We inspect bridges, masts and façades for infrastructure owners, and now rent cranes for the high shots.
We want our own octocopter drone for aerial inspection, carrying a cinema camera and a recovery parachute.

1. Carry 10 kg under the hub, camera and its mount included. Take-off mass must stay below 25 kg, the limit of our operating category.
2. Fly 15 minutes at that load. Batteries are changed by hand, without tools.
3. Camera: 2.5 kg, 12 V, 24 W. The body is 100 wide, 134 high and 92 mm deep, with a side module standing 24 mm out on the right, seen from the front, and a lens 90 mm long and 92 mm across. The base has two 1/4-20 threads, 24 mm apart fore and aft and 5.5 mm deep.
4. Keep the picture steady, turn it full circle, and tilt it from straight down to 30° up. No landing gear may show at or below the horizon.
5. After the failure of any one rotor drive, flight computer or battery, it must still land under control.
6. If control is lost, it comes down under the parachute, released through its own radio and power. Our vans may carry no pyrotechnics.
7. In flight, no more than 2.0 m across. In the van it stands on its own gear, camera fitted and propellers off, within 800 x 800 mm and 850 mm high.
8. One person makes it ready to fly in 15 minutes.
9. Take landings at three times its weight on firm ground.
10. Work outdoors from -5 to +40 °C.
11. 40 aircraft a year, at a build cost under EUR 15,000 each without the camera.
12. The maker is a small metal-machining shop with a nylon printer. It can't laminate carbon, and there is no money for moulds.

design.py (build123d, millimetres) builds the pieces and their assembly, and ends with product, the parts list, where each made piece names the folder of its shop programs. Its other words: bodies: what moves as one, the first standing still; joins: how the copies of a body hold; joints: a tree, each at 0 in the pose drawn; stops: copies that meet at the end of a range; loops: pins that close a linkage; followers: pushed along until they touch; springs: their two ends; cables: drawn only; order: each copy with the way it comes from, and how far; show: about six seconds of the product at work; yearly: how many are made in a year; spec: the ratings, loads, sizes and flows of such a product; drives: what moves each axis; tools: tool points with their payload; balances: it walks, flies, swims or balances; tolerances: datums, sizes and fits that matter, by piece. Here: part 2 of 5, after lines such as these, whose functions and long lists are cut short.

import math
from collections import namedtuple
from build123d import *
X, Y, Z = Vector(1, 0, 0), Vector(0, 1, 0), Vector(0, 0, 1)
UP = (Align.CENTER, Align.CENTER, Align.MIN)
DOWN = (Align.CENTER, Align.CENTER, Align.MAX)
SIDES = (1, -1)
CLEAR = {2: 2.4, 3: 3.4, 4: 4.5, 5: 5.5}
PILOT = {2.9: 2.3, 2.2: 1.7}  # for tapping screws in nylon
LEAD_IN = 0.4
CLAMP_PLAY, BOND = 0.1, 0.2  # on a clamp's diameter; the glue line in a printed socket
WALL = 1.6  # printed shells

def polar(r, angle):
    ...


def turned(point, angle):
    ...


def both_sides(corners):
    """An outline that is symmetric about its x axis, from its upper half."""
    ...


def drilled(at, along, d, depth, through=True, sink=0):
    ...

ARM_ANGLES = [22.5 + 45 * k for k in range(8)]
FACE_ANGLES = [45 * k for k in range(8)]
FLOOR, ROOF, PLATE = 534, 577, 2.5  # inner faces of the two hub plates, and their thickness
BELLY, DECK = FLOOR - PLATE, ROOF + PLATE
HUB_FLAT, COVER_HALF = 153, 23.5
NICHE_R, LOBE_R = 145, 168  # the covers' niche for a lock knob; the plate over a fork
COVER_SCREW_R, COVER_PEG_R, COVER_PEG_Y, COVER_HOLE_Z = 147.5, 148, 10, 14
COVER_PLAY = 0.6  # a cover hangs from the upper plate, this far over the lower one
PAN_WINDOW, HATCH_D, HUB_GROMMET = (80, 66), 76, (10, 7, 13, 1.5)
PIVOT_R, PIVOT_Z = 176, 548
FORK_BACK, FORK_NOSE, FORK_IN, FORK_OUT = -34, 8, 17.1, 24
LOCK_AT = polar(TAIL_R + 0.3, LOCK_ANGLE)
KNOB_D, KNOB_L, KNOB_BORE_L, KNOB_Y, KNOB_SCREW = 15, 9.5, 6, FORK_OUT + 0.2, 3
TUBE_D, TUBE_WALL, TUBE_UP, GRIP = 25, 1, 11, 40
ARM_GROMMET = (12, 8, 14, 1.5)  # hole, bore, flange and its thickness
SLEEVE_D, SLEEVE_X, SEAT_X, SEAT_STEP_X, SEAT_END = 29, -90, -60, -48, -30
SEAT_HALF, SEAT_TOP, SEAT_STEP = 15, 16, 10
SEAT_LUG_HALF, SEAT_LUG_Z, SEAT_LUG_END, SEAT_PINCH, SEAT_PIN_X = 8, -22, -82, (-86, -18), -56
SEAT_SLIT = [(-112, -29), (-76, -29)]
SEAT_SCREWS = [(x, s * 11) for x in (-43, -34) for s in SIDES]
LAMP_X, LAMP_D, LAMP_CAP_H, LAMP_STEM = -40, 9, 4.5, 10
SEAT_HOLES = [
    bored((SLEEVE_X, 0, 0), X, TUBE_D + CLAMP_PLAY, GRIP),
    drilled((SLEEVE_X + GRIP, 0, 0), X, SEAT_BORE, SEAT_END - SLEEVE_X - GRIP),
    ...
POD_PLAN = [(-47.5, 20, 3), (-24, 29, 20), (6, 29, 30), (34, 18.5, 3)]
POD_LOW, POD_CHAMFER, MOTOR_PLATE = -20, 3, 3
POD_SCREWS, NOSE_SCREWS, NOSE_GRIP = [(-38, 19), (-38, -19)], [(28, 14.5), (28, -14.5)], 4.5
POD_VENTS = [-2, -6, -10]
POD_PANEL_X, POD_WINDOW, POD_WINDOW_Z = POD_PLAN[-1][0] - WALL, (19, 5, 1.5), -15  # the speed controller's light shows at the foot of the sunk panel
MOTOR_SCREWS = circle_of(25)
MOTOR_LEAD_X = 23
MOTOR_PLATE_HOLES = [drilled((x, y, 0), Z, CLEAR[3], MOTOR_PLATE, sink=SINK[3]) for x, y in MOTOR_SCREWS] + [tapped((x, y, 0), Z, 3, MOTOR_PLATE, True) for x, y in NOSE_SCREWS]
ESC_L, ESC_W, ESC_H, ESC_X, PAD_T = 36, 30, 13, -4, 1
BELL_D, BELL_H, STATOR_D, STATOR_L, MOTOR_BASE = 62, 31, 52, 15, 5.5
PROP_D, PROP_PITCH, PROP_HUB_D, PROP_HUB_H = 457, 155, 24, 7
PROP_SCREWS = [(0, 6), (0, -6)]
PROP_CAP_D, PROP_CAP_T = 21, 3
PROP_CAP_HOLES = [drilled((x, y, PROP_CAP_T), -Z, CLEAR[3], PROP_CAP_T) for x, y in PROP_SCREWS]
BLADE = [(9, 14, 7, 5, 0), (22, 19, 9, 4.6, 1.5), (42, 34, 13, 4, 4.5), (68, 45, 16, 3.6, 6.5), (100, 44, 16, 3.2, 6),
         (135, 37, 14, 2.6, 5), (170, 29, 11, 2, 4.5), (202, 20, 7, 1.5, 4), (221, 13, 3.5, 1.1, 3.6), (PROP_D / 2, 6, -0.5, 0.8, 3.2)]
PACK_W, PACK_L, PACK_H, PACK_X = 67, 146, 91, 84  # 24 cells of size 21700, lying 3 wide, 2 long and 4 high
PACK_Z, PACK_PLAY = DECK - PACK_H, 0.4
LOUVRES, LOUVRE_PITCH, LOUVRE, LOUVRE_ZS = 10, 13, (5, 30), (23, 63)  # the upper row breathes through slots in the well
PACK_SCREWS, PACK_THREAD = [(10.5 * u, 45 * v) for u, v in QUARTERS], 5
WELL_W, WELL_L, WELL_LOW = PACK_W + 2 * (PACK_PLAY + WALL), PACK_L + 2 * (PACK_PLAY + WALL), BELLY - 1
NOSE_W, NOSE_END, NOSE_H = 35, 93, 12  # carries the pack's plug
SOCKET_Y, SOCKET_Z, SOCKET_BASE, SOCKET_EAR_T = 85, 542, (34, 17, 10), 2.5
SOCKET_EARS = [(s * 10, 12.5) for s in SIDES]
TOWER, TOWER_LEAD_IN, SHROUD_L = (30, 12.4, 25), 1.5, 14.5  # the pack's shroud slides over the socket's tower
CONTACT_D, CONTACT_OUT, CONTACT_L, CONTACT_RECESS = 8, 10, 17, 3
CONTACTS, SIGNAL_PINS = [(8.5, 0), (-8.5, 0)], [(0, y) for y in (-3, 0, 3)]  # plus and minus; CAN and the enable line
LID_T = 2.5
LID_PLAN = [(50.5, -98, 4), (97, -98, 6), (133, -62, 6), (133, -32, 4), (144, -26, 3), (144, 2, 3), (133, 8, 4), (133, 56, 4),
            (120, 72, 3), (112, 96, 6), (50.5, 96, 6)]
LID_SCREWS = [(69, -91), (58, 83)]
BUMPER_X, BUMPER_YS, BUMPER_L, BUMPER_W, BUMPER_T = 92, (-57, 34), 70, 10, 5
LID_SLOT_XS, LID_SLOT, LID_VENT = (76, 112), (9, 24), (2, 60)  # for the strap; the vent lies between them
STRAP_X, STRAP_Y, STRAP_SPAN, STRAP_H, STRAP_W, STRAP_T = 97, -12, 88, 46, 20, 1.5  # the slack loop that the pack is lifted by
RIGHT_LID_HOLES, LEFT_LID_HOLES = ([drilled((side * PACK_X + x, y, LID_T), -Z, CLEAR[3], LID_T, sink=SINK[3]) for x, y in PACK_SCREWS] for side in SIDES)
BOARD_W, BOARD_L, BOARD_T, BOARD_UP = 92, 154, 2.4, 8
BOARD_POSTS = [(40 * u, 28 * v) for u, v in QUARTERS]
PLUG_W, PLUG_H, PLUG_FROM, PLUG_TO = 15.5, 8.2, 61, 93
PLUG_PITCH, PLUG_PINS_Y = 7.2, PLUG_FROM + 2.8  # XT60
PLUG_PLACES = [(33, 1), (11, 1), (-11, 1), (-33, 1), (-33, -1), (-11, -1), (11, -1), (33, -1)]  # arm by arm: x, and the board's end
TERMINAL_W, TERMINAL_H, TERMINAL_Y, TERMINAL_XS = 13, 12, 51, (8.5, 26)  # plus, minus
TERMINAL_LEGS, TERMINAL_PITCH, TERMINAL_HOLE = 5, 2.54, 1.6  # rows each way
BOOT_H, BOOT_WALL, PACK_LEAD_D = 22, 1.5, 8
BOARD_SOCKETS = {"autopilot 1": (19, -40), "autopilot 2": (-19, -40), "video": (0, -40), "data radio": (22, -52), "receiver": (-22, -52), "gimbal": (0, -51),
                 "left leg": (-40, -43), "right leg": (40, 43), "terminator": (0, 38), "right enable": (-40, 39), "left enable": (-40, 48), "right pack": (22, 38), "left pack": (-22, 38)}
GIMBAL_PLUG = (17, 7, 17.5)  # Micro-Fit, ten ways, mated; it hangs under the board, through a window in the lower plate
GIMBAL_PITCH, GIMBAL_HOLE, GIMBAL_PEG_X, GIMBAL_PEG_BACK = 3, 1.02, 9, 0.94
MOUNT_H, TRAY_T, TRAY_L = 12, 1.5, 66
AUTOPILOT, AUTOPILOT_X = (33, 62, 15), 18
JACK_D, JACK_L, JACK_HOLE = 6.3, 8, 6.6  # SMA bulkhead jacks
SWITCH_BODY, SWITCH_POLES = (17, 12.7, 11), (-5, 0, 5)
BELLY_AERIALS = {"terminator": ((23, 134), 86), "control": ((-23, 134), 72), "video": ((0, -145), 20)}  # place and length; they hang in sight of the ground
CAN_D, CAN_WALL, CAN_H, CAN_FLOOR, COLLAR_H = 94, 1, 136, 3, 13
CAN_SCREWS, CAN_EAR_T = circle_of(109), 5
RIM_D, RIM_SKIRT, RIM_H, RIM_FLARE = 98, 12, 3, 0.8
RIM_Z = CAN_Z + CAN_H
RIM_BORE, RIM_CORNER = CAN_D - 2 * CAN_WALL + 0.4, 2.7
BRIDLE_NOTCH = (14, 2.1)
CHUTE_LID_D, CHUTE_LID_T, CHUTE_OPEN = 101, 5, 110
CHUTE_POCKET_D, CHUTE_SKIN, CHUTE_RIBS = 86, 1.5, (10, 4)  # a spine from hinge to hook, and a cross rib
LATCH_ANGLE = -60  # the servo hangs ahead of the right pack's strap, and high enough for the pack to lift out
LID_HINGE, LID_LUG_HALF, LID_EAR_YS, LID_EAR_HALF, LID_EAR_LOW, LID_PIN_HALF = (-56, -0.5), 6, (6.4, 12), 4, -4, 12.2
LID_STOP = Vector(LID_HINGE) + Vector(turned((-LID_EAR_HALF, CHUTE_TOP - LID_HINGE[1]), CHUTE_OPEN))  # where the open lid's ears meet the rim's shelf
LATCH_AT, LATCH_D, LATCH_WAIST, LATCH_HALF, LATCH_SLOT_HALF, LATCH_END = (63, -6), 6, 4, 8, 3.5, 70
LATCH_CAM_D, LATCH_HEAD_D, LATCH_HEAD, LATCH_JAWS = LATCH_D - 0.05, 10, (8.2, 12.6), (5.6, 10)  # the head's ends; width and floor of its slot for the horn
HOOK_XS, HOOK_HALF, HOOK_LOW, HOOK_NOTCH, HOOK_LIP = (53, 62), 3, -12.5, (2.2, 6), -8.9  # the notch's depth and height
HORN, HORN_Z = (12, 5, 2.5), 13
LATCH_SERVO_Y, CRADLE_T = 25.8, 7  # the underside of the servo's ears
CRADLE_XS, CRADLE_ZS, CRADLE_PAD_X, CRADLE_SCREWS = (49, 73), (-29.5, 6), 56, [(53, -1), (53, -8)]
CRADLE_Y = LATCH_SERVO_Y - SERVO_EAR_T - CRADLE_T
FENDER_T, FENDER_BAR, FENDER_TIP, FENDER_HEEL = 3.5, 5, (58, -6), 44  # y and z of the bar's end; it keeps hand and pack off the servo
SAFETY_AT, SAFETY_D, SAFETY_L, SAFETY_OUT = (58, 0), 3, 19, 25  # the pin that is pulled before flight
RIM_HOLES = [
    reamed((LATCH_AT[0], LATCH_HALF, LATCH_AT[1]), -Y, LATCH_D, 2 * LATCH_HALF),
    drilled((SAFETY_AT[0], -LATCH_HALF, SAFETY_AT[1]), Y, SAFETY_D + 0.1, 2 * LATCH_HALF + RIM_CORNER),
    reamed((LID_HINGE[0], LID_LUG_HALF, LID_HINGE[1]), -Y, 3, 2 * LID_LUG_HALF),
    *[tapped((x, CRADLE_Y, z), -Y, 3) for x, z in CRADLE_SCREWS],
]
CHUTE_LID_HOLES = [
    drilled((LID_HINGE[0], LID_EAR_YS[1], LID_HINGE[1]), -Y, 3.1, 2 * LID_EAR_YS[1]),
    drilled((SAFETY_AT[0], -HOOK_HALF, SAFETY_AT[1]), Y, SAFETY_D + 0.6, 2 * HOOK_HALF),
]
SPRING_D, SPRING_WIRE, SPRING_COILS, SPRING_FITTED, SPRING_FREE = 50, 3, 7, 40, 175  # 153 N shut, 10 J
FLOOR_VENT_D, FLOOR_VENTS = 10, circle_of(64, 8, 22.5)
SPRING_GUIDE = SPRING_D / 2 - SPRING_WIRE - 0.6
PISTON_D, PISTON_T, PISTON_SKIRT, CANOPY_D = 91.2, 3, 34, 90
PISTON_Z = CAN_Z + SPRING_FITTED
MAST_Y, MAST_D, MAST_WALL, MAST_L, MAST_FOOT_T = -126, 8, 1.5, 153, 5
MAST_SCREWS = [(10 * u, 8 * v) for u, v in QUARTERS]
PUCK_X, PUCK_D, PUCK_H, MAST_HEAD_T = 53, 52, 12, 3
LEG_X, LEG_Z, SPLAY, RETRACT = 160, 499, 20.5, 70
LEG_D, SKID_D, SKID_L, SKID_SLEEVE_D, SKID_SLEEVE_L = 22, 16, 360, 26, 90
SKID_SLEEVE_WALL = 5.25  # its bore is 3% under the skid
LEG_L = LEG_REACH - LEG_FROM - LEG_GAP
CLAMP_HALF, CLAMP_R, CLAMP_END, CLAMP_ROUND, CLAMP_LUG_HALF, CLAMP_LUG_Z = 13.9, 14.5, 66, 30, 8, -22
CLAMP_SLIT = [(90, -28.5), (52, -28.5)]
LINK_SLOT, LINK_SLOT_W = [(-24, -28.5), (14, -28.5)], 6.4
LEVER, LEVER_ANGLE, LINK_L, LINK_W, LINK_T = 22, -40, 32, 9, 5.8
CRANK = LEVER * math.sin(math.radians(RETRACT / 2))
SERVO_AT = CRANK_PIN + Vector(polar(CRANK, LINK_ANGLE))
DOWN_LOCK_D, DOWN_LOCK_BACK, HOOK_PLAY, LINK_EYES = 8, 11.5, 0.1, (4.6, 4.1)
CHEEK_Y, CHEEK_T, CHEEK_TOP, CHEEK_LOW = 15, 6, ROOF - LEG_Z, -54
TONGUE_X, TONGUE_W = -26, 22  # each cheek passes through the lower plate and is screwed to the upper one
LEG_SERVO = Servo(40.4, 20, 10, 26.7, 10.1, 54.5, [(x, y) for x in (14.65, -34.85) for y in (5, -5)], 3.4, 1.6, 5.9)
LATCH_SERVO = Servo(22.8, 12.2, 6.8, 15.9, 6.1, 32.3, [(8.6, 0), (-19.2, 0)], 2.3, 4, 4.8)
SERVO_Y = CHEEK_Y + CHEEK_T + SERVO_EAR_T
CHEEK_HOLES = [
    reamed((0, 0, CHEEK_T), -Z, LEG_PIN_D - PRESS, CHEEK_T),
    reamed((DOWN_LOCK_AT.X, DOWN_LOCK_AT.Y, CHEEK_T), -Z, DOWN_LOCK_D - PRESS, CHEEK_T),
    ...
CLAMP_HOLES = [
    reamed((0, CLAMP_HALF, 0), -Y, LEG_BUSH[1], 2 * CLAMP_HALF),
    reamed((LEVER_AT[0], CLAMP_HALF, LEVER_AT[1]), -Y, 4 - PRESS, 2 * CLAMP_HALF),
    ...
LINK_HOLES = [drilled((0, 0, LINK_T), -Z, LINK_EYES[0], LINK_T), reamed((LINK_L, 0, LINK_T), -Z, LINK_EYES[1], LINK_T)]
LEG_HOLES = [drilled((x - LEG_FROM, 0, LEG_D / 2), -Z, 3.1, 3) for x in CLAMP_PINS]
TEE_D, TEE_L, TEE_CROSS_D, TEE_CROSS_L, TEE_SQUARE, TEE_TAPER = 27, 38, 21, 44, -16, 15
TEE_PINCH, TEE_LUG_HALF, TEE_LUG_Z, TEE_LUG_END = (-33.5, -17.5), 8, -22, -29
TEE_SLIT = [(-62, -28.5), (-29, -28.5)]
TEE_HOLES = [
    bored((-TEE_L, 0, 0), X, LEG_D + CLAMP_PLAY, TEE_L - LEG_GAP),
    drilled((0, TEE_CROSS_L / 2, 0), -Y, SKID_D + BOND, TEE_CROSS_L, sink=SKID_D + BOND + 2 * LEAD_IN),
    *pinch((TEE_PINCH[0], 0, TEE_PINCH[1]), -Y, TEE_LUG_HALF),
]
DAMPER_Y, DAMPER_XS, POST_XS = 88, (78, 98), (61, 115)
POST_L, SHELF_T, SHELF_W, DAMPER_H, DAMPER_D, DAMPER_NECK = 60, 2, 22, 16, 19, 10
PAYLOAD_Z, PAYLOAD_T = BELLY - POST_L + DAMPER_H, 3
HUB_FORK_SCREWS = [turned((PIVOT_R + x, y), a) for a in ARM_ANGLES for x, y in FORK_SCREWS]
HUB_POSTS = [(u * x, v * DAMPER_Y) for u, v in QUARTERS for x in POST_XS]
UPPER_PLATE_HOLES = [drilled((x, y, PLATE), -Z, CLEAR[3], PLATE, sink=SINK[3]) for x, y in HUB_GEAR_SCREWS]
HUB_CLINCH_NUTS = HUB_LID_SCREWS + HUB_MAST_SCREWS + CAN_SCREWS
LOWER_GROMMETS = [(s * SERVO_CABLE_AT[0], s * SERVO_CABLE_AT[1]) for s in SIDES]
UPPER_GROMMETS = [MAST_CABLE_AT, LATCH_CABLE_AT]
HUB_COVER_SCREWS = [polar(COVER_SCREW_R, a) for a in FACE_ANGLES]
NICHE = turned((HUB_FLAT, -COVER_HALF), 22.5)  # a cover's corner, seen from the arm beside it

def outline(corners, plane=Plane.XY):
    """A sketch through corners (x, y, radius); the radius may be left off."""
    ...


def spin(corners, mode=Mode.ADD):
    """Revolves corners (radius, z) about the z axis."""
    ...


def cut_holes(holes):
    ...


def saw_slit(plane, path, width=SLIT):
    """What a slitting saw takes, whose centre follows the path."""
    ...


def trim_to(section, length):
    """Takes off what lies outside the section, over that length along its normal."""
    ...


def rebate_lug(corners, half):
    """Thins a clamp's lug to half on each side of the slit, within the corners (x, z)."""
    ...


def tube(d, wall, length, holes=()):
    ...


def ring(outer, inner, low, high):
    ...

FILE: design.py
def make_motor_seat():
    r = SLEEVE_D / 2
    flank = polar(r, -20)
    chin = flank[0] + (SEAT_LUG_Z - flank[1]) * math.tan(math.radians(20))
    with BuildPart() as part:
        side = [(SLEEVE_X, SEAT_LUG_Z), (SEAT_LUG_END, SEAT_LUG_Z, 1), (SEAT_LUG_END, -SEAT_HALF, 5.5), (SEAT_END, -SEAT_HALF, 4), (SEAT_END, SEAT_TOP), (SLEEVE_X, SEAT_TOP)]
        extrude(outline(side, Plane.XZ), SEAT_HALF, both=True)
        with Locations((SEAT_STEP_X, 0, SEAT_STEP)):
            Box(30, 40, 10, align=(Align.MIN, Align.CENTER, Align.MIN), mode=Mode.SUBTRACT)
        with BuildSketch(Plane.YZ.offset(SLEEVE_X)) as sleeve:
            with BuildLine():
                ThreePointArc(flank, (0, r), (-flank[0], flank[1]))
                Polyline((-flank[0], flank[1]), (-chin, SEAT_LUG_Z), (chin, SEAT_LUG_Z), flank)
            make_face()
        part.pending_faces.clear()
        trim_to(sleeve.sketch, SEAT_X - SLEEVE_X)
        rebate_lug([(-100, -30), (-100, -SEAT_HALF), (SEAT_X, -SEAT_HALF), (SEAT_X, -30)], SEAT_LUG_HALF)
        cut_holes(SEAT_HOLES)
        saw_slit(Plane.XZ, SEAT_SLIT)
    return part.part


def make_motor_plate():
    with BuildPart() as part:
        with BuildSketch():
            add(outline(both_sides(POD_PLAN)))
            Circle(5.5, mode=Mode.SUBTRACT)
            with Locations(*SEAT_SCREWS, *POD_SCREWS):
                Circle(CLEAR[3] / 2, mode=Mode.SUBTRACT)
            with Locations((LAMP_X, 0)):
                Circle(2.5, mode=Mode.SUBTRACT)
            with Locations((MOTOR_LEAD_X, 0)):
                Circle(ARM_GROMMET[0] / 2, mode=Mode.SUBTRACT)
            with Locations((-4, 21), (-4, -21)):  # air for the windings
                SlotOverall(20, 6, mode=Mode.SUBTRACT)
        extrude(amount=MOTOR_PLATE)
        cut_holes(MOTOR_PLATE_HOLES)
    return part.part


def make_pod_shell():
    plan = outline(both_sides(POD_PLAN), Plane.XY.offset(POD_LOW))
    tip, high = POD_PLAN[-1][0], SEAT_STEP - POD_LOW
    with BuildPart() as part:
        extrude(plan, high)
        chamfer(part.edges().group_by(Axis.Z)[0], POD_CHAMFER - 0.5)
        extrude(Pos(0, 0, WALL + 0.6) * Face(plan.face().outer_wire().offset_2d(-WALL)), high, dir=Z, mode=Mode.SUBTRACT)
        with BuildSketch(Plane.XY.offset(POD_LOW + 2)):
            with Locations(*POD_SCREWS):
                Circle(3.5)
            with Locations(*NOSE_SCREWS):
                Circle(4.8)
        extrude(amount=high - 2)
        with Locations((ESC_X - 6, 0, POD_LOW + 2)):  # backs the speed controller, should its pad let go
            Cylinder(2.5, high - PAD_T - ESC_H + 0.6, align=UP)
        with Locations((tip - 2.2, 0, POD_LOW + 2)):  # backs the sunk panel in the tip
            Box(2.4, 24, high - 4.5, align=UP)
        cut_holes([hole for x, y in NOSE_SCREWS for hole in (drilled((x, y, POD_LOW), Z, 6.4, high - NOSE_GRIP), drilled((x, y, POD_LOW), Z, CLEAR[3], high))])
        with Locations(*[(x, y, SEAT_STEP) for x, y in POD_SCREWS]):
            Cylinder(PILOT[2.9] / 2, 10, align=DOWN, mode=Mode.SUBTRACT)
        with Locations((SEAT_X, 0, -SEAT_HALF - 0.3)):
            Box(SEAT_END - SEAT_X, 2 * SEAT_HALF + 0.6, high, align=(Align.MIN, Align.CENTER, Align.MIN), mode=Mode.SUBTRACT)
        with BuildSketch(Plane.YZ.offset(POD_PANEL_X)):
            with Locations((0, -9)):
                RectangleRounded(21, 28, 3)
        extrude(amount=2, mode=Mode.SUBTRACT)
        with BuildSketch(Plane.YZ.offset(POD_PANEL_X)):
            with Locations((0, POD_WINDOW_Z)):
                SlotOverall(POD_WINDOW[0] - 4, POD_WINDOW[1] - 2.5)
        extrude(amount=-2.5, mode=Mode.SUBTRACT)
        with BuildSketch(Plane.XZ):
            with Locations(*[(8, z) for z in POD_VENTS]):
                SlotOverall(26, 2.2)
        extrude(amount=35, both=True, mode=Mode.SUBTRACT)
    return part.part


def make_pod_window():
    with BuildPart() as part:
        with BuildSketch():
            RectangleRounded(*POD_WINDOW[:2], 1)
        extrude(amount=POD_WINDOW[2])
    return part.part


def make_lamp_cap():
    back, front = POD_PLAN[0][0], -BELL_D / 2 - 0.3
    with BuildPart() as part:
        extrude(outline(both_sides([(back, 15.2, 1), (front, 15.2, 1)])), LAMP_CAP_H)
        chamfer(part.edges().group_by(Axis.Z)[-1], 0.9)
        with BuildSketch():
            with Locations((POD_SCREWS[0][0], 0)):
                SlotCenterToCenter(2 * POD_SCREWS[0][1], 7, rotation=90)
        extrude(amount=WALL)
        with Locations(*SEAT_SCREWS):
            Cylinder(3.1, 2.2, align=UP, mode=Mode.SUBTRACT)
        with Locations(*POD_SCREWS):
            Hole(CLEAR[3] / 2)
        with Locations((LAMP_X, 0)):
            Hole(3.1)
    return part.part


def make_arm_lamp():
    with BuildPart() as part:
        spin([(0, -LAMP_STEM), (2.3, -LAMP_STEM), (2.3, -LAMP_CAP_H + 0.5), (3, -LAMP_CAP_H + 0.5), (3, 0), (LAMP_D / 2, 0), (LAMP_D / 2, 4, 3), (0, 4)])
    return part.part


def make_speed_controller():
    with BuildPart() as part:
        Box(ESC_L, ESC_W, 3, align=DOWN)  # heat spreader
        with Locations((0, 0, -3)):
            Box(ESC_L - 1, ESC_W - 1, ESC_H - 6, align=DOWN)
        with Locations(*[Location((-6, s * 8, 4 - ESC_H), (0, 90, 0)) for s in SIDES]):
            Cylinder(4, 20)  # capacitors
        with Locations((11, 0, 3 - ESC_H)):
            with GridLocations(0, 4, 1, 7):
                Box(12, 1.2, 3, align=DOWN)
    return part.part


def make_thermal_pad():
    with BuildPart() as part:
        Box(ESC_L, ESC_W, PAD_T, align=DOWN)
    return part.part


def make_motor_base():
    with BuildPart() as part:
        spin([(3.5, 0), (22, 0), (25, 3), (25, MOTOR_BASE), (9, MOTOR_BASE), (9, 23), (6.5, 23), (6.5, 18), (4.5, 18), (4.5, 6), (6.5, 6), (6.5, 1), (3.5, 1)])
        with PolarLocations(MOTOR_LEAD_X, 4):
            Cylinder(8.3, MOTOR_BASE, align=UP, mode=Mode.SUBTRACT)
        with Locations(*MOTOR_SCREWS):
            Cylinder(1.5, MOTOR_BASE, align=UP, mode=Mode.SUBTRACT)
    return part.part


def make_motor_windings():
    with BuildPart() as part:
        spin([(9, 8), (14, 8), (15, 6.5), (23, 6.5), (24, 8), (STATOR_D / 2, 8), (STATOR_D / 2, 8 + STATOR_L), (24, 8 + STATOR_L), (23, 24.5), (15, 24.5), (14, 23), (9, 23)])
        with PolarLocations(21, 12, 15):
            Box(12, 1.4, 30, align=UP, mode=Mode.SUBTRACT)
    return part.part


def make_motor_bearing():
    return ring(13, 6, 0, 5)


def make_motor_bell():
    r = BELL_D / 2
    with BuildPart() as part:
        spin([(0, 1.5), (2.95, 1.5), (2.95, 23.5), (10, 23.5), (14, 27), (STATOR_D / 2 + 0.4, 25.2), (STATOR_D / 2 + 0.4, 6), (r - 0.5, 6), (r, 6.5), (r, 24.5), (r - 2.5, 27.2),
              (12, 29.6), (11, BELL_H), (2, BELL_H), (2, BELL_H + 8.5), (1.5, BELL_H + 9), (0, BELL_H + 9)])
        with BuildSketch(Plane.XY.offset(24.8)):
            with PolarLocations(21.5, 14):
                RectangleRounded(9, 6, 2)
        extrude(amount=6, mode=Mode.SUBTRACT)
        with Locations(*[(x, y, BELL_H) for x, y in PROP_SCREWS]):
            Cylinder(1.5, 7, align=DOWN, mode=Mode.SUBTRACT)
    return part.part


def propeller(hand):
    """hand 1 turns anticlockwise, seen from above."""
    sections = []
    for r, chord, lead, thick, rise in BLADE:
        pitch = min(math.degrees(math.atan2(PROP_PITCH, 2 * math.pi * r)), 0.5 * (r - BLADE[0][0]))
        camber = 0.035 * chord * (r > 30)

        def spot(along, up):
            y, z = turned((-along * chord, camber * 4 * along * (1 - along) + up * thick / 2), pitch)
            return r, hand * (lead + y), PROP_HUB_H / 2 + rise + z

        foil = [(0.1, 0.75), (0.35, 1), (0.7, 0.65)]
        sections.append(Face(Wire([Edge.make_spline([spot(0, 0), *[spot(a, s * t) for a, t in foil], spot(1, 0)]) for s in SIDES])))
    with BuildPart() as part:
        blade = loft(sections)
        add(Rot(0, 0, 180) * blade)
        Cylinder(PROP_HUB_D / 2, PROP_HUB_H, align=UP)
        Hole(2.03)
        with Locations(*PROP_SCREWS):
            Hole(1.6)
    return part.part


PROP_CAP_PROFILE = [(PROP_CAP_D / 2, 0), (PROP_CAP_D / 2, PROP_CAP_T - 1), (PROP_CAP_D / 2 - 1, PROP_CAP_T)]
PROP_CAP_BORE = 4.1


def make_propeller_cap():
    with BuildPart() as part:
        spin([(PROP_CAP_BORE / 2, 0), *PROP_CAP_PROFILE, (PROP_CAP_BORE / 2, PROP_CAP_T)])
        cut_holes(PROP_CAP_HOLES)
    return part.part


# Hub


def hub_outline():
    half = [(LOBE_R, FORK_OUT + 1, 3), (NICHE[0], FORK_OUT + 1, 2), (*NICHE, 2)]
    return outline([(*turned((x, y), a), r) for a in ARM_ANGLES for x, y, r in [*[(x, -y, r) for x, y, r in reversed(half)], *half]])


def make_lower_plate():
    with BuildPart() as part:
        with BuildSketch():
            add(hub_outline())
            SlotOverall(*PAN_WINDOW, mode=Mode.SUBTRACT)
            with Locations((PACK_X, 0), (-PACK_X, 0)):
                RectangleRounded(WELL_W + 0.6, WELL_L + 0.6, 5, mode=Mode.SUBTRACT)
            with Locations(*HUB_FORK_SCREWS, *HUB_POSTS, *BOARD_POSTS):
                Circle(CLEAR[3] / 2, mode=Mode.SUBTRACT)
            with GridLocations(2 * (LEG_X + TONGUE_X), 2 * CHEEK_Y + CHEEK_T, 2, 2):
                Rectangle(TONGUE_W + 0.3, CHEEK_T + 0.3, mode=Mode.SUBTRACT)
            with PolarLocations(HUB_FLAT, len(FACE_ANGLES)):  # the covers' pegs slide in from outside
                with GridLocations(0, 2 * COVER_PEG_Y, 1, 2):
                    SlotCenterToCenter(2 * (HUB_FLAT - COVER_PEG_R), 3.6, mode=Mode.SUBTRACT)
            with Locations(*LOWER_GROMMETS):
                Circle(HUB_GROMMET[0] / 2, mode=Mode.SUBTRACT)
            with Locations(*[at for at, _ in BELLY_AERIALS.values()]):
                Circle(JACK_HOLE / 2, mode=Mode.SUBTRACT)
            with Locations(BOARD_SOCKETS["gimbal"]):
                RectangleRounded(34, 24, 6, mode=Mode.SUBTRACT)
            with Locations(*[(x, 62) for x in range(-32, 33, 16)], (-30, -62), (30, -62)):  # air for the power board, and drains
                SlotOverall(40, 8, rotation=90, mode=Mode.SUBTRACT)
        extrude(amount=PLATE)
    return part.part


def make_upper_plate():
    with BuildPart() as part:
        with BuildSketch():
            add(hub_outline())
            with Locations((PACK_X, 0), (-PACK_X, 0)):
                RectangleRounded(WELL_W - WALL, WELL_L - WALL, 5 - WALL / 2, mode=Mode.SUBTRACT)
                with Locations((0, NOSE_END - 20)):
                    RectangleRounded(NOSE_W + 2, 42, 3, mode=Mode.SUBTRACT)
            with Locations(*HUB_FORK_SCREWS, *HUB_COVER_SCREWS):
                Circle(CLEAR[3] / 2, mode=Mode.SUBTRACT)
            with Locations(*HUB_CLINCH_NUTS):
                Circle(2.11, mode=Mode.SUBTRACT)
            with Locations(*UPPER_GROMMETS):
                Circle(HUB_GROMMET[0] / 2, mode=Mode.SUBTRACT)
            Circle(HATCH_D / 2, mode=Mode.SUBTRACT)  # the autopilots come out here, with the canister off
        extrude(amount=PLATE)
        cut_holes(UPPER_PLATE_HOLES)
    return part.part


def hub_cover(drill):
    """Closes the hub between two forks, and draws out after one screw; it faces +x, with its origin in the middle of the hub."""
    high = ROOF - FLOOR

    def flank(inset):
        niche_y = NICHE[1] + inset
        corner = (HUB_FLAT - inset, COVER_HALF - inset * math.tan(math.radians(33.75)))
        return [corner, turned((NICHE_R - inset, -niche_y), 22.5), turned((NICHE_R - inset, -FORK_OUT - 0.3), 22.5)]

    with BuildPart() as part:
        extrude(outline(both_sides([*flank(0), *reversed(flank(WALL))]), Plane.XY.offset(COVER_PLAY)), high - COVER_PLAY, dir=Z)
        with BuildSketch(Plane.XY.offset(high - 10)):
            with Locations((COVER_SCREW_R + 0.5, 0)):
                RectangleRounded(8, 8, 2)
        extrude(amount=10)
        with Locations((COVER_SCREW_R, 0, high)):
            Cylinder(PILOT[2.9] / 2, 10, align=DOWN, mode=Mode.SUBTRACT)
        with Locations(*[(COVER_PEG_R, s * COVER_PEG_Y, COVER_PLAY) for s in SIDES]):
            with Locations((1, 0)):
                Box(6, 5, 3, align=UP)
            Cylinder(1.5, COVER_PLAY + PLATE - 0.3, align=DOWN)
        with Locations(*[(NICHE_R, s * (COVER_HALF + 11), PIVOT_Z + LOCK_AT[1] - FLOOR) for s in SIDES]):  # passes the lock knobs
            Box(20, 20, KNOB_D + 1, mode=Mode.SUBTRACT)
        if drill:
            cut_holes([drilled((HUB_FLAT, 0, COVER_HOLE_Z), -X, JACK_HOLE, WALL)])
    return part.part


def make_hub_cover():
    return hub_cover(False)


def make_drilled_cover():
    return hub_cover(True)


def make_battery_well():
    """A guide, open at both ends, that keeps the leads off the pack and carries its socket."""
    ledge = FLOOR - WELL_LOW
    with BuildPart() as part:
        with BuildSketch():
            RectangleRounded(WELL_W, WELL_L, 5)
        extrude(amount=ROOF - WELL_LOW)
        with BuildSketch(Plane.XY.offset(ledge)):  # the ledges that lie on the lower plate
            RectangleRounded(WELL_W - 16, WELL_L + 8, 3)
        extrude(amount=2.5)
        with BuildSketch(Plane.XY.offset(ledge)):  # the socket's pedestal
            with Locations(*[(x, SOCKET_Y + y) for x, y in SOCKET_EARS]):
                Circle(3.5)
            with Locations(*[(x, WELL_L / 2 - 1) for x, _ in SOCKET_EARS]):
                Rectangle(3, SOCKET_Y + SOCKET_EARS[0][1] - WELL_L / 2, align=(Align.CENTER, Align.MIN))
        extrude(amount=SOCKET_Z - FLOOR)
        with BuildSketch():
            RectangleRounded(WELL_W - 2 * WALL, WELL_L - 2 * WALL, 5 - WALL)
        extrude(amount=ROOF - WELL_LOW, mode=Mode.SUBTRACT)
        chamfer(part.faces().sort_by(Axis.Z)[-1].inner_wires()[0].edges(), 0.6)
        with BuildSketch(Plane.YZ):
            with Locations((0, PACK_Z + LOUVRE_ZS[1] - WELL_LOW)):
                with GridLocations(LOUVRE_PITCH, 0, LOUVRES, 1):
                    SlotOverall(LOUVRE[1], LOUVRE[0] + 2, rotation=90)
        extrude(amount=WELL_W, both=True, mode=Mode.SUBTRACT)
        with Locations((0, WELL_L / 2, DECK - NOSE_H - 0.5 - WELL_LOW)):
            Box(NOSE_W + 2, 10, 20, align=UP, mode=Mode.SUBTRACT)
        with Locations(*[(x, SOCKET_Y + y, SOCKET_Z - WELL_LOW) for x, y in SOCKET_EARS]):
            Cylinder(PILOT[2.9] / 2, SOCKET_Z - FLOOR, align=DOWN, mode=Mode.SUBTRACT)
    return part.part


def make_battery():
    nose_low = PACK_H - NOSE_H
    mouth = Plane.XY.offset(nose_low - SHROUD_L).shift_origin((0, SOCKET_Y, nose_low - SHROUD_L))
    with BuildPart() as part:
        with BuildSketch():
            RectangleRounded(PACK_W, PACK_L, 4)
        extrude(amount=PACK_H)
        chamfer(part.edges().group_by(Axis.Z)[0], 2)
        with BuildSketch(Plane.XY.offset(PACK_H)):
            with Locations((0, NOSE_END - 15)):
                RectangleRounded(NOSE_W, 30, 3)
        extrude(amount=-NOSE_H)
        with BuildSketch(mouth):
            RectangleRounded(TOWER[0] + 3.4, TOWER[1] + 3.4, 3)
            RectangleRounded(TOWER[0] + 0.4, TOWER[1] + 0.4, 2.2, mode=Mode.SUBTRACT)
        extrude(amount=SHROUD_L)
        with Locations((0, SOCKET_Y, nose_low)):
            with Locations(*CONTACTS):
                Cylinder(CONTACT_D / 2, SHROUD_L - 1.5, align=DOWN)
            with Locations(*SIGNAL_PINS):  # shorter: the pack switches on only when it is home
                Cylinder(0.6, 6, align=DOWN)
        with Locations((0, STRAP_Y, PACK_H)):  # the strap's channel
            Box(PACK_W, STRAP_W + 0.1, STRAP_T, align=DOWN, mode=Mode.SUBTRACT)
        with Locations(*[(0, 0, z) for z in LOUVRE_ZS]):  # for the air between the cells
            with GridLocations(PACK_W, LOUVRE_PITCH, 2, LOUVRES):
                Box(2.4, *LOUVRE, mode=Mode.SUBTRACT)
        cut_holes([drilled((x, y, PACK_H), -Z, 3, PACK_THREAD) for x, y in PACK_SCREWS])
    return part.part


def make_battery_socket():
    """Its contacts are sleeves, sunk in the tower where no finger or loose screw reaches them."""
    with BuildPart() as part:
        with BuildSketch():
            RectangleRounded(*TOWER[:2], 2)
        extrude(amount=TOWER[2])
        chamfer(part.edges().group_by(Axis.Z)[-1], TOWER_LEAD_IN)
        with BuildSketch():
            RectangleRounded(*SOCKET_BASE[:2], 2)
        extrude(amount=SOCKET_BASE[2])
        with BuildSketch():
            for x, y in SOCKET_EARS:
                SlotCenterPoint((x, y - 3), (x, y), 7)
            with Locations(*SOCKET_EARS):
                Circle(1.6, mode=Mode.SUBTRACT)
        extrude(amount=SOCKET_EAR_T)
        cut_holes([drilled((x, y, TOWER[2] - CONTACT_RECESS), -Z, CONTACT_OUT, CONTACT_L) for x, y in CONTACTS])
        cut_holes([drilled((x, y, TOWER[2]), -Z, d, 7) for d, pins in ((CONTACT_D + 0.4, CONTACTS), (1.6, SIGNAL_PINS)) for x, y in pins])
    return part.part


def make_battery_contact():
    """Its mouth is z = 0."""
    r = CONTACT_D / 2
    with BuildPart() as part:
        spin([(0, -CONTACT_L), (CONTACT_OUT / 2, -CONTACT_L), (CONTACT_OUT / 2, 0), (r + 0.5, 0), (r, -0.5), (r, -11), (0, -11)])
    return part.part


def make_right_lid():
    with BuildPart() as part:
        with BuildSketch():
            add(outline(LID_PLAN))
            with Locations(*LID_SCREWS):  # wide, so that the socket places the pack
                Circle(CLEAR[4] / 2, mode=Mode.SUBTRACT)
            with Locations(*[(x, STRAP_Y) for x in LID_SLOT_XS]):
                RectangleRounded(*LID_SLOT, 2, mode=Mode.SUBTRACT)
            with Locations((sum(LID_SLOT_XS) / 2, STRAP_Y)):
                SlotOverall(LID_VENT[1], LID_VENT[0], rotation=90, mode=Mode.SUBTRACT)
        extrude(amount=LID_T)
        cut_holes(RIGHT_LID_HOLES)
    return part.part


def make_left_lid():
    with BuildPart() as part:
        add(make_right_lid())
        mirror(about=Plane.YZ, mode=Mode.REPLACE)
    return part.part


def make_battery_bumper():
    with BuildPart() as part:
        with BuildSketch():
            SlotOverall(BUMPER_L, BUMPER_W)
        extrude(amount=BUMPER_T)
    return part.part


def make_battery_strap():
    """The right one: a loop of webbing through the lid's slots, closed on its buckle. The lid's underside is z = 0."""
    inner, outer = STRAP_X - STRAP_SPAN / 2, STRAP_X + STRAP_SPAN / 2
    near, far = LID_SLOT_XS[0] + LID_SLOT[0] / 2, LID_SLOT_XS[1] - LID_SLOT[0] / 2
    loop = [(near, 0), (far, 0), (far, LID_T + 2.5, 1.5), (outer - 7, LID_T + 6, 10), (outer, STRAP_H - 12, 30), (outer - 5, STRAP_H + LID_T, 8), (inner + 3, STRAP_H + LID_T, 9),
            (inner, LID_T + 3, 7), (near, LID_T + 2.5, 1.5)]
    with BuildPart() as part:
        with BuildSketch(Plane.XZ) as band:
            add(outline(loop))
            offset(amount=STRAP_T)
            add(outline(loop), mode=Mode.SUBTRACT)
        extrude(band.sketch, STRAP_W / 2, both=True)
        with Locations((outer + STRAP_T / 2 - 0.5, 0, STRAP_H - 12)):
            Box(4.5, STRAP_W + 5, 9)
    return part.part


def make_power_board():
    with BuildPart() as part:
        with BuildSketch():
            RectangleRounded(BOARD_W, BOARD_L, 3)
            with Locations(*BOARD_POSTS):
                Circle(1.6, mode=Mode.SUBTRACT)
            # Solder holes: the XT60 sockets' poles, signal pins and tabs, the terminals' legs, and the gimbal socket's pins and pegs
            for x, end in PLUG_PLACES:
                with Locations(Pos(x, end * PLUG_PINS_Y) * Rot(0, 0, 90 - 90 * end)):
                    with GridLocations(PLUG_PITCH, 0, 2, 1):
                        Circle(1.35, mode=Mode.SUBTRACT)
                    with Locations((0, 3.65)):
                        SlotOverall(2, 1, mode=Mode.SUBTRACT)
                    with Locations((-6.75, 6), (6.75, 6)):
                        SlotOverall(1.7, 0.6, rotation=90, mode=Mode.SUBTRACT)
            with Locations(*[(s * x, TERMINAL_Y) for s in SIDES for x in TERMINAL_XS]):
                with GridLocations(TERMINAL_PITCH, TERMINAL_PITCH, TERMINAL_LEGS, TERMINAL_LEGS):
                    Circle(TERMINAL_HOLE / 2, mode=Mode.SUBTRACT)
            with Locations(BOARD_SOCKETS["gimbal"]):
                with GridLocations(GIMBAL_PITCH, GIMBAL_PITCH, 5, 2):
                    Circle(GIMBAL_HOLE / 2, mode=Mode.SUBTRACT)
                with Locations(*[(s * GIMBAL_PEG_X, -GIMBAL_PITCH / 2 - GIMBAL_PEG_BACK) for s in SIDES]):
                    Circle(GIMBAL_HOLE / 2, mode=Mode.SUBTRACT)
        extrude(amount=BOARD_T)
    return part.part


def make_arm_plug():
    """An XT60 socket with a signal pin, and the plug in it."""
    section = [(PLUG_W / 2, 0), (PLUG_W / 2, PLUG_H), (2.5 - PLUG_W / 2, PLUG_H), (-PLUG_W / 2, PLUG_H - 2.5), (-PLUG_W / 2, 2.5), (2.5 - PLUG_W / 2, 0)]
    with BuildPart() as part:
        extrude(outline(section, Plane.XZ.offset(-PLUG_FROM)), PLUG_TO - PLUG_FROM, dir=Y)
        with Locations(*[(0, PLUG_TO - y, PLUG_H) for y in (3, 5.5, 8, 12)]):
            Box(10, 1, 0.5, align=DOWN, mode=Mode.SUBTRACT)
    return part.part


def make_battery_terminal():
    """With the lead's lug and its screw."""
    with BuildPart() as part:
        Box(TERMINAL_W, TERMINAL_W, TERMINAL_H, align=UP)
        chamfer(part.edges().filter_by(Axis.Z), 0.6)
        with Locations((0, 0, TERMINAL_H)):
            Cylinder(6, 2, align=UP)
            Cylinder(5, 8, align=UP)
    return part.part


def make_terminal_boot():
    outside = TERMINAL_W + 2 * BOOT_WALL
    with BuildPart() as part:
        Box(outside, outside, BOOT_H, align=UP)
        fillet(part.edges().group_by(Axis.Z)[-1], 2)
        Box(TERMINAL_W - 0.2, TERMINAL_W - 0.2, BOOT_H - BOOT_WALL, align=UP, mode=Mode.SUBTRACT)
        cut_holes([drilled((0, outside / 2, TERMINAL_H + PACK_LEAD_D / 2), -Y, PACK_LEAD_D + 0.4, 2 * BOOT_WALL)])
    return part.part


def make_gimbal_plug():
    """A board socket and the plug in it; the board's underside is z = 0."""
    long, wide, high = GIMBAL_PLUG
    with BuildPart() as part:
        Box(long, wide, high, align=DOWN)
        Box(long + 2, wide + 1, 10, align=DOWN)
        with Locations((0, -wide / 2, -7)):  # its latch
            Box(4, 3, 9, align=(Align.CENTER, Align.MAX, Align.MAX))
    return part.part


def make_tray_mount():
    with BuildPart() as part:
        spin([(0, -5), (1.5, -5), (1.5, 0), (3.5, 0), (3.5, 2), (3, 4), (3, 6), (3.5, 7), (3.5, MOUNT_H), (1.5, MOUNT_H), (1.5, MOUNT_H - 5), (0, MOUNT_H - 5)])
    return part.part


def make_autopilot_tray():
    with BuildPart() as part:
        with BuildSketch():
            RectangleRounded(BOARD_W - 2, TRAY_L, 5)
            with Locations(*BOARD_POSTS):
                Circle(CLEAR[3] / 2, mode=Mode.SUBTRACT)
            with GridLocations(2 * AUTOPILOT_X, 0, 2, 1):
                RectangleRounded(17, 42, 5, mode=Mode.SUBTRACT)
        extrude(amount=TRAY_T)
    return part.part


def aerial(length, rise=0):
    """A whip on a bulkhead jack; the panel's outer face is z = 0."""
    with BuildPart() as part:
        spin([(0, -JACK_L), (JACK_D / 2, -JACK_L), (JACK_D / 2, 0), (4.5, 0), (4.5, 9), (0, 9)])
        with Locations((0, 0, 10)):
            Sphere(4)
        with Locations(Location((0, 0, 10), (0, rise, 0))):
            Cone(2.8, 2, length - 10, align=UP)
            with Locations((0, 0, length - 10)):
                Sphere(2.8)
    return part.part


def make_arming_switch():
    with BuildPart() as part:
        with Locations((0, 0, -WALL)):
            Box(*SWITCH_BODY, align=DOWN)
        spin([(0, -WALL), (JACK_D / 2, -WALL), (JACK_D / 2, 7), (1.2, 7), (1.2, 9), (2.6, 9), (2.6, 16), (0, 17)])  # the collar is pulled before the lever moves
    return part.part


def make_panel_nut():
    with BuildPart() as part:
        with BuildSketch():
            RegularPolygon(4, 6, major_radius=False)
            Circle(JACK_D / 2, mode=Mode.SUBTRACT)
        extrude(amount=2)
    return part.part

# Parachute and mast


def make_canister_base():
    with BuildPart() as part:
        with BuildSketch():  # four ears
            for at in CAN_SCREWS:
                SlotCenterPoint(Vector(at) * 0.9, at, 10)
            with Locations(*CAN_SCREWS):
                Circle(CLEAR[3] / 2, mode=Mode.SUBTRACT)
            Circle(RIM_D / 2 - 1, mode=Mode.SUBTRACT)
        extrude(amount=CAN_EAR_T)
        # The floor is open inside the spring and round it, so that air follows the piston.
        spin([(SPRING_GUIDE - WALL, 0), (RIM_D / 2, 0), (RIM_D / 2, COLLAR_H - 0.8), (RIM_D / 2 - 0.8, COLLAR_H), (CAN_D / 2 + BOND, COLLAR_H), (CAN_D / 2 + BOND, CAN_FLOOR),
              (SPRING_GUIDE, CAN_FLOOR), (SPRING_GUIDE, COLLAR_H), (SPRING_GUIDE - WALL, COLLAR_H)])
        Box(2 * SPRING_GUIDE - WALL, 6, 6, align=UP)  # the piston's cord is tied round this bar
        cut_holes([drilled((x, y, 0), Z, FLOOR_VENT_D, CAN_FLOOR) for x, y in FLOOR_VENTS])
    return part.part


def make_canister():
    return ring(CAN_D, CAN_D - 2 * CAN_WALL, 0, CAN_H)


def lugged_disc(d, *lugs):
    """A circle with lugs, each given by its corners; the inside corners at their roots are rounded for the mill."""
    with BuildSketch() as sketch:
        Circle(d / 2)
        for corners in lugs:
            add(outline(corners))
        fillet([v for v in sketch.vertices() if abs(math.hypot(v.X, v.Y) - d / 2) < 1e-4], RIM_CORNER)
    return sketch.sketch


def make_canister_rim():
    """Bonded on the tube's end, which is z = 0; its mouth flares from the tube's bore. It carries the lid's hinge and the latch."""
    inside = RIM_D / 2 - 10
    block = [(inside, -LATCH_HALF), (LATCH_END, -LATCH_HALF, 2), (LATCH_END, LATCH_HALF, 2), (CRADLE_PAD_X, LATCH_HALF, RIM_CORNER), (CRADLE_PAD_X, CRADLE_Y), (inside, CRADLE_Y)]
    lug = both_sides([(-inside, LID_LUG_HALF), (LID_HINGE[0] - LID_EAR_HALF, LID_LUG_HALF)])
    shelf = both_sides([(-inside, LID_EAR_YS[1]), (LID_STOP.X - 2, LID_EAR_YS[1], 1)])
    with BuildPart() as part:
        extrude(Pos(0, 0, -RIM_SKIRT) * lugged_disc(RIM_D, block, lug), RIM_SKIRT + RIM_H, dir=Z)
        extrude(Pos(0, 0, -RIM_SKIRT) * lugged_disc(RIM_D, block, shelf), RIM_SKIRT + LID_STOP.Y, dir=Z)
        spin([(0, -RIM_SKIRT), (CAN_D / 2 + BOND, -RIM_SKIRT), (CAN_D / 2 + BOND, 0), (RIM_BORE / 2, 0), (RIM_BORE / 2, RIM_H - RIM_FLARE), (RIM_BORE / 2 + RIM_FLARE, RIM_H), (0, RIM_H)], Mode.SUBTRACT)
        with BuildSketch():  # the hook's slot
            SlotCenterPoint((LATCH_END, 0), (HOOK_XS[0], 0), 2 * LATCH_SLOT_HALF)
        extrude(amount=RIM_SKIRT, both=True, mode=Mode.SUBTRACT)
        with Locations((0, 0, RIM_H)):  # the bridle's two ways out
            with PolarLocations(RIM_D / 2, 2, 90 - LATCH_ANGLE):
                Box(12, *BRIDLE_NOTCH, align=DOWN, mode=Mode.SUBTRACT)
        cut_holes(RIM_HOLES)
    return part.part


def make_canister_lid():
    """It lies on the rim, in the rim's coordinates."""
    inside, (near, far), (back, face) = CHUTE_LID_D / 2 - 10, LID_EAR_YS, HOOK_XS
    tail = LID_HINGE[0] - LID_EAR_HALF
    ears = [[(-inside, s * near), (tail, s * near), (tail, s * far), (-inside, s * far)] for s in SIDES]
    with BuildPart() as part:
        extrude(Pos(0, 0, RIM_H) * lugged_disc(CHUTE_LID_D, both_sides([(inside, HOOK_HALF), (face, HOOK_HALF)]), *ears), CHUTE_LID_T, dir=Z)
        with BuildSketch(Plane.XY.offset(RIM_H)) as pockets:
            Circle(CHUTE_POCKET_D / 2)
            Rectangle(CHUTE_LID_D, CHUTE_RIBS[0], mode=Mode.SUBTRACT)
            Rectangle(CHUTE_RIBS[1], CHUTE_LID_D, mode=Mode.SUBTRACT)
            fillet(pockets.vertices(), 5.5)
        extrude(amount=CHUTE_LID_T - CHUTE_SKIN, mode=Mode.SUBTRACT)
        with Locations(*[(LID_HINGE[0], s * (near + far) / 2, RIM_H) for s in SIDES]):
            Box(2 * LID_EAR_HALF, far - near, RIM_H - LID_EAR_LOW, align=DOWN)
        with Locations(((back + face) / 2, 0, RIM_H)):
            Box(face - back, 2 * HOOK_HALF, RIM_H - HOOK_LOW, align=DOWN)
        with Locations((face, 0, HOOK_LIP)):
            Box(2 * HOOK_NOTCH[0], 2 * HOOK_HALF, HOOK_NOTCH[1], align=UP, mode=Mode.SUBTRACT)
        cut_holes(CHUTE_LID_HOLES)
    return part.part


LATCH_CAM_OUT = [(LATCH_CAM_D / 2 - LEAD_IN, -LATCH_HEAD[0]), (LATCH_CAM_D / 2, LEAD_IN - LATCH_HEAD[0]), (LATCH_CAM_D / 2, LATCH_HEAD[0]), (LATCH_HEAD_D / 2, LATCH_HEAD[0]),
                 (LATCH_HEAD_D / 2, LATCH_HEAD[1] - LEAD_IN), (LATCH_HEAD_D / 2 - LEAD_IN, LATCH_HEAD[1])]


def make_latch_cam():
    """The rim's cheek and the servo's horn keep it between them."""
    with BuildPart() as part:
        spin([(0, -LATCH_HEAD[0]), *LATCH_CAM_OUT, (0, LATCH_HEAD[1])])
        Box(LATCH_D, LATCH_D, 2 * LATCH_WAIST, align=(Align.MIN, Align.CENTER, Align.CENTER), mode=Mode.SUBTRACT)
        with Locations((0, 0, LATCH_JAWS[1])):
            Box(LATCH_HEAD_D, LATCH_JAWS[0], LATCH_HEAD[1], align=UP, mode=Mode.SUBTRACT)
    return part.part


def make_servo_cradle():
    """A frame round the latch servo, in the rim's coordinates."""
    (inner, outer), (low, high), (x, z), (tip, bar) = CRADLE_XS, CRADLE_ZS, LATCH_AT, FENDER_TIP
    face = CRADLE_Y + CRADLE_T
    with BuildPart() as part:
        with BuildSketch(Plane.XZ.offset(-face)):
            add(outline([(inner, high, 2), (inner, low + 10, 5), (inner + 4, low, 2), (outer, low), (outer, high, 2)]))
            with Locations((x, z + LATCH_SERVO.axis - LATCH_SERVO.long / 2)):
                RectangleRounded(LATCH_SERVO.wide + 0.6, LATCH_SERVO.long + 0.6, 1.5, mode=Mode.SUBTRACT)
            with Locations(*CRADLE_SCREWS):
                Circle(CLEAR[3] / 2, mode=Mode.SUBTRACT)
            with Locations(*[(x, z + along) for along, _ in LATCH_SERVO.holes]):
                Circle(PILOT[2.2] / 2, mode=Mode.SUBTRACT)
        extrude(amount=CRADLE_T)
        with BuildSketch(Plane.YZ.offset(outer)):
            add(outline([(face, low), (FENDER_HEEL, low, 2), (tip, bar - FENDER_BAR), (tip, bar, 1), (face, bar)]))
            add(outline([(face + 6, low + FENDER_BAR, 2), (FENDER_HEEL - FENDER_BAR / 2, low + FENDER_BAR, 2), (tip - FENDER_BAR - 1, bar - FENDER_BAR, 1), (face + 6, bar - FENDER_BAR, 2)]), mode=Mode.SUBTRACT)
        extrude(amount=-FENDER_T)
    return part.part


def make_safety_pin():
    """Its head bears on z = 0, and its ring hangs toward +x."""
    r = SAFETY_D / 2 - 0.02
    with BuildPart() as part:  # the sprung ball near its tip is drawn pressed in
        spin([(0, -SAFETY_L), (r - 0.5, -SAFETY_L), (r, 0.5 - SAFETY_L), (r, 0), (2.5, 0), (2.5, 5.5), (2, 6), (0, 6)])
        with Locations((7, 0, 3.5)):
            Torus(7, 0.6)
    return part.part


def make_lid_pin():
    end = LID_PIN_HALF
    with BuildPart() as part:
        spin([(0, end + 1), (2.5, end + 1), (2.5, end), (1.5, end), (1.5, -end), (1.15, -end), (1.15, -end - 0.64), (1.5, -end - 0.64), (1.5, -end - 1.6), (1.1, -end - 2), (0, -end - 2)])
    return part.part


def make_lid_clip():
    with BuildPart() as part:
        with BuildSketch():
            Circle(3)
            Circle(1.15, mode=Mode.SUBTRACT)
            Polygon((0, -0.97), (0.7, -0.97), (3, -2), (3, 2), (0.7, 0.97), (0, 0.97), align=None, mode=Mode.SUBTRACT)
        extrude(amount=0.6)
    return part.part


def make_piston():
    r, guide = PISTON_D / 2, SPRING_GUIDE
    with BuildPart() as part:
        spin([(0, 0), (guide - WALL, 0), (guide - WALL, -10), (guide, -10), (guide, 0), (r - WALL, 0), (r - WALL, -PISTON_SKIRT), (r - 0.6, -PISTON_SKIRT), (r, 2 - PISTON_SKIRT),
              (r, PISTON_T - 0.6), (r - 0.6, PISTON_T), (0, PISTON_T)])
        Box(4, 10, 9, align=DOWN)  # the cord's eye
        cut_holes([drilled((2, 0, -4.5), -X, 3.5, 4)])
    return part.part


def make_ejector_spring():
    return ring(SPRING_D, SPRING_D - 2 * SPRING_WIRE, 0, SPRING_FITTED)


def make_canopy():
    with BuildPart() as part:
        Cylinder(CANOPY_D / 2, RIM_Z + RIM_H - PISTON_Z - PISTON_T, align=UP)
        fillet(part.edges().filter_by(GeomType.CIRCLE), 5)
    return part.part


def make_latch_horn():
    top = LATCH_SERVO.up + LATCH_SERVO.collar
    with BuildPart() as part:
        spin([(0, top - 5.5), (LATCH_SERVO.spline / 2, top - 5.5), (LATCH_SERVO.spline / 2, top + 0.3), (3.5, top + 0.3), (3.5, HORN_Z), (0, HORN_Z)])
        with BuildSketch(Plane.XY.offset(HORN_Z)):
            SlotOverall(*HORN[:2])
        extrude(amount=HORN[2])
    return part.part


def make_mast_foot():
    with BuildPart() as part:
        with BuildSketch():
            RectangleRounded(28, 24, 4)
            with Locations(*MAST_SCREWS):
                Circle(CLEAR[3] / 2, mode=Mode.SUBTRACT)
        extrude(amount=MAST_FOOT_T)
        spin([(MAST_D / 2 + BOND, MAST_FOOT_T), (9, MAST_FOOT_T), (7.6, 14), (6.3, 29), (MAST_D / 2 + BOND, 29)])
    return part.part


def make_mast():
    return ring(MAST_D, MAST_D - 2 * MAST_WALL, 0, MAST_L)


def make_cable_tie():
    with BuildPart() as part:
        with BuildSketch():
            SlotCenterPoint((0, 1.5), (0, 0), MAST_D + 2)
            with Locations((0, 9)):
                Rectangle(4.5, 3.5)
            SlotCenterPoint((0, 1.5), (0, 0), MAST_D, mode=Mode.SUBTRACT)
        extrude(amount=2.5)
    return part.part


def make_mast_head():
    with BuildPart() as part:
        with BuildSketch():
            SlotCenterToCenter(2 * PUCK_X, 12)
            with GridLocations(2 * PUCK_X, 0, 2, 1):
                Circle(17)
                Circle(4, mode=Mode.SUBTRACT)
        extrude(amount=MAST_HEAD_T)
        extrude(outline([(-PUCK_X + 10, 0), (0, -7), (PUCK_X - 10, 0)], Plane.XZ), 1.8, both=True)
        Cylinder(5.8, 20, align=DOWN)
        Cylinder(MAST_D / 2 + BOND, 20, align=DOWN, mode=Mode.SUBTRACT)
    return part.part


def make_satellite_receiver():
    with BuildPart() as part:
        spin([(0, 0), (PUCK_D / 2 - 3, 0, 2), (PUCK_D / 2, 4.5, 2), (PUCK_D / 2 - 3, PUCK_H - 1.5, 5), (10, PUCK_H), (0, PUCK_H)])
    return part.part


# Landing gear


def make_gear_cheek():
    """Two carry a leg. The servo sits in the window of one; the other's window lets a key reach the crank."""
    inner, outer = TONGUE_X - TONGUE_W / 2, TONGUE_X + TONGUE_W / 2
    with BuildPart() as part:
        with BuildSketch():
            add(outline([(-45, CHEEK_LOW, 14), (-13, CHEEK_LOW, 12), (12, -10, 11), (12, 6, 11), (outer, 30, 6), (outer, CHEEK_TOP, 1), (inner, CHEEK_TOP, 1), (inner, 28, 6), (-41, 22, 6),
                         (-41, -15, 5.5), (-55, -15, 6), (-60, -37, 10)]))
            with Locations((SERVO_AT.X, SERVO_AT.Y - LEG_SERVO.axis + LEG_SERVO.long / 2)):
                RectangleRounded(LEG_SERVO.wide + 0.6, LEG_SERVO.long + 0.6, 1.7, mode=Mode.SUBTRACT)
        extrude(amount=CHEEK_T)
        cut_holes(CHEEK_HOLES)
    return part.part


def make_leg_clamp():
    with BuildPart() as part:
        side = [(-10, 9, 8), (-10, -10, 8), (6, -11, 6), (13, -19.6, 5), (21, -19.6, 3), (26, -CLAMP_R, 5.5), (34, -CLAMP_R, 5.5), (41, CLAMP_LUG_Z, 2),
                (CLAMP_END, CLAMP_LUG_Z), (CLAMP_END, CLAMP_R), (22, CLAMP_R, 20)]
        extrude(outline(side, Plane.XZ), CLAMP_HALF, both=True)
        section = [(CLAMP_HALF, CLAMP_R, 10), (CLAMP_HALF, -9, 8), (CLAMP_LUG_HALF, CLAMP_LUG_Z)]
        trim_to(outline([*section, *[(-y, *rest) for y, *rest in reversed(section)]], Plane.YZ.offset(CLAMP_ROUND)), GRIP)
        rebate_lug([(CLAMP_ROUND, -30), (CLAMP_ROUND, -CLAMP_R), (80, -CLAMP_R), (80, -30)], CLAMP_LUG_HALF)
        cut_holes(CLAMP_HOLES)
        saw_slit(Plane.XZ, CLAMP_SLIT)
        saw_slit(Plane.XZ, LINK_SLOT, LINK_SLOT_W)
    return part.part


def make_gear_link():
    with BuildPart() as part:
        half, notch = LINK_W / 2, DOWN_LOCK_D / 2 + HOOK_PLAY
        near, far, tail = notch - DOWN_LOCK_BACK, -notch - DOWN_LOCK_BACK, -notch - DOWN_LOCK_BACK - 8.5
        with BuildSketch():
            add(outline([(LINK_L, -half), (LINK_L, half), (near, half, 2), (near, 0), (far, 0), (far, half, 2), (tail, half, 4), (tail, -13.5, 9), (-4, -13.5, 10), (14, -half, 20)]))
            with Locations((LINK_L, 0)):
                Circle(half)
            with Locations((-DOWN_LOCK_BACK, 0)):
                Circle(notch, mode=Mode.SUBTRACT)
        extrude(amount=LINK_T)
        cut_holes(LINK_HOLES)
    return part.part


def make_servo_crank():
    low, high = LEG_SERVO.up + LEG_SERVO.collar + 0.5, SERVO_Y - 3
    with BuildPart() as part:
        spin([(0, low - 6), (LEG_SERVO.spline / 2, low - 6), (LEG_SERVO.spline / 2, low), (5.5, low), (5.5, low + 5), (2.7, low + 5), (2.7, low + 6.5), (0, low + 6.5)])
        with BuildSketch(Plane.XY.offset(low)):
            SlotCenterPoint((CRANK / 2, 0), (0, 0), 7.5)
        extrude(amount=4.5)
        with Locations((CRANK, 0, low)):
            Cylinder(3.6, high - low, align=UP)
            Cylinder(1.5, high - low, align=UP, mode=Mode.SUBTRACT)
    return part.part


def make_leg_tube():
    return tube(LEG_D, TUBE_WALL, LEG_L, LEG_HOLES)


def make_skid_tee():
    """The skid is the y axis, and the leg comes from -x. Both are bonded in, and the screw draws the slit shut on the leg."""
    r, nose, flank = TEE_D / 2, polar(TEE_CROSS_D / 2, 90 - TEE_TAPER), polar(TEE_D / 2, -TEE_TAPER)
    shoulder = nose[0] - (r - nose[1]) / math.tan(math.radians(TEE_TAPER))
    with BuildPart() as part:
        side = [(-TEE_L, TEE_LUG_Z), (TEE_LUG_END, TEE_LUG_Z, 1), (TEE_LUG_END, -r, 5.5), (shoulder, -r, 20), (nose[0], -nose[1]), nose, (shoulder, r, 20), (-TEE_L, r)]
        extrude(outline(side, Plane.XZ), r, both=True)
        with Locations(Rot(90, 0, 0)):
            Cylinder(TEE_CROSS_D / 2, TEE_CROSS_L)
        with BuildSketch(Plane.YZ.offset(-TEE_L)) as collar:
            with BuildLine():
                ThreePointArc(flank, (0, r), (-flank[0], flank[1]))
                Polyline((-flank[0], flank[1]), (-TEE_LUG_HALF, TEE_LUG_Z), (TEE_LUG_HALF, TEE_LUG_Z), flank)
            make_face()
        part.pending_faces.clear()
        trim_to(collar.sketch, TEE_L + TEE_SQUARE)
        rebate_lug([(-50, -30), (-50, -r), (TEE_SQUARE, -r), (TEE_SQUARE, -30)], TEE_LUG_HALF)
        cut_holes(TEE_HOLES)
        saw_slit(Plane.XZ, TEE_SLIT)
    return part.part


def make_skid():
    return tube(SKID_D, TUBE_WALL, SKID_L)


def make_skid_sleeve():
    return tube(SKID_SLEEVE_D, SKID_SLEEVE_WALL, SKID_SLEEVE_L)


def make_skid_plug():
    """Its ribs, 14.8 across as sold, are drawn as the tube bends them."""
    with BuildPart() as part:
        ribs = [corner for z in (-10, -7, -4) for corner in ((6, z), (7.04, z + 0.8), (7.04, z + 1.8), (6, z + 1.8))]
        spin([(0, 0), (4.8, 0), (4.8, -10), *ribs, (6, 0), (SKID_D / 2, 0), (SKID_D / 2, 2.5, 1.5), (0, 2.5)])
    return part.part


# Gimbal mount


def make_damper_shelf():
    middle = sum(POST_XS) / 2
    with BuildPart() as part:
        with BuildSketch():
            with Locations((middle, 0)):
                RectangleRounded(POST_XS[1] - POST_XS[0] + 9, SHELF_W, 8)
            with Locations(*[(x, 0) for x in POST_XS]):
                Circle(CLEAR[3] / 2, mode=Mode.SUBTRACT)
            with Locations(*[(x, 0) for x in DAMPER_XS]):
                Circle(DAMPER_NECK / 2, mode=Mode.SUBTRACT)
        extrude(amount=SHELF_T)
    return part.part


def make_damper():
    neck, lip, top = DAMPER_NECK / 2, DAMPER_NECK / 2 + 1, DAMPER_H + PAYLOAD_T
    with BuildPart() as part:
        spin([(3, -SHELF_T - 1.5), (neck, -SHELF_T - 1.5), (lip, -SHELF_T), (neck, -SHELF_T), (neck, 0), (7, 0), (DAMPER_D / 2, 4, 4), (DAMPER_D / 2, DAMPER_H - 4, 4), (7, DAMPER_H),
              (neck, DAMPER_H), (neck, top), (lip, top), (neck, top + 1.5), (3, top + 1.5)])
    return part.part
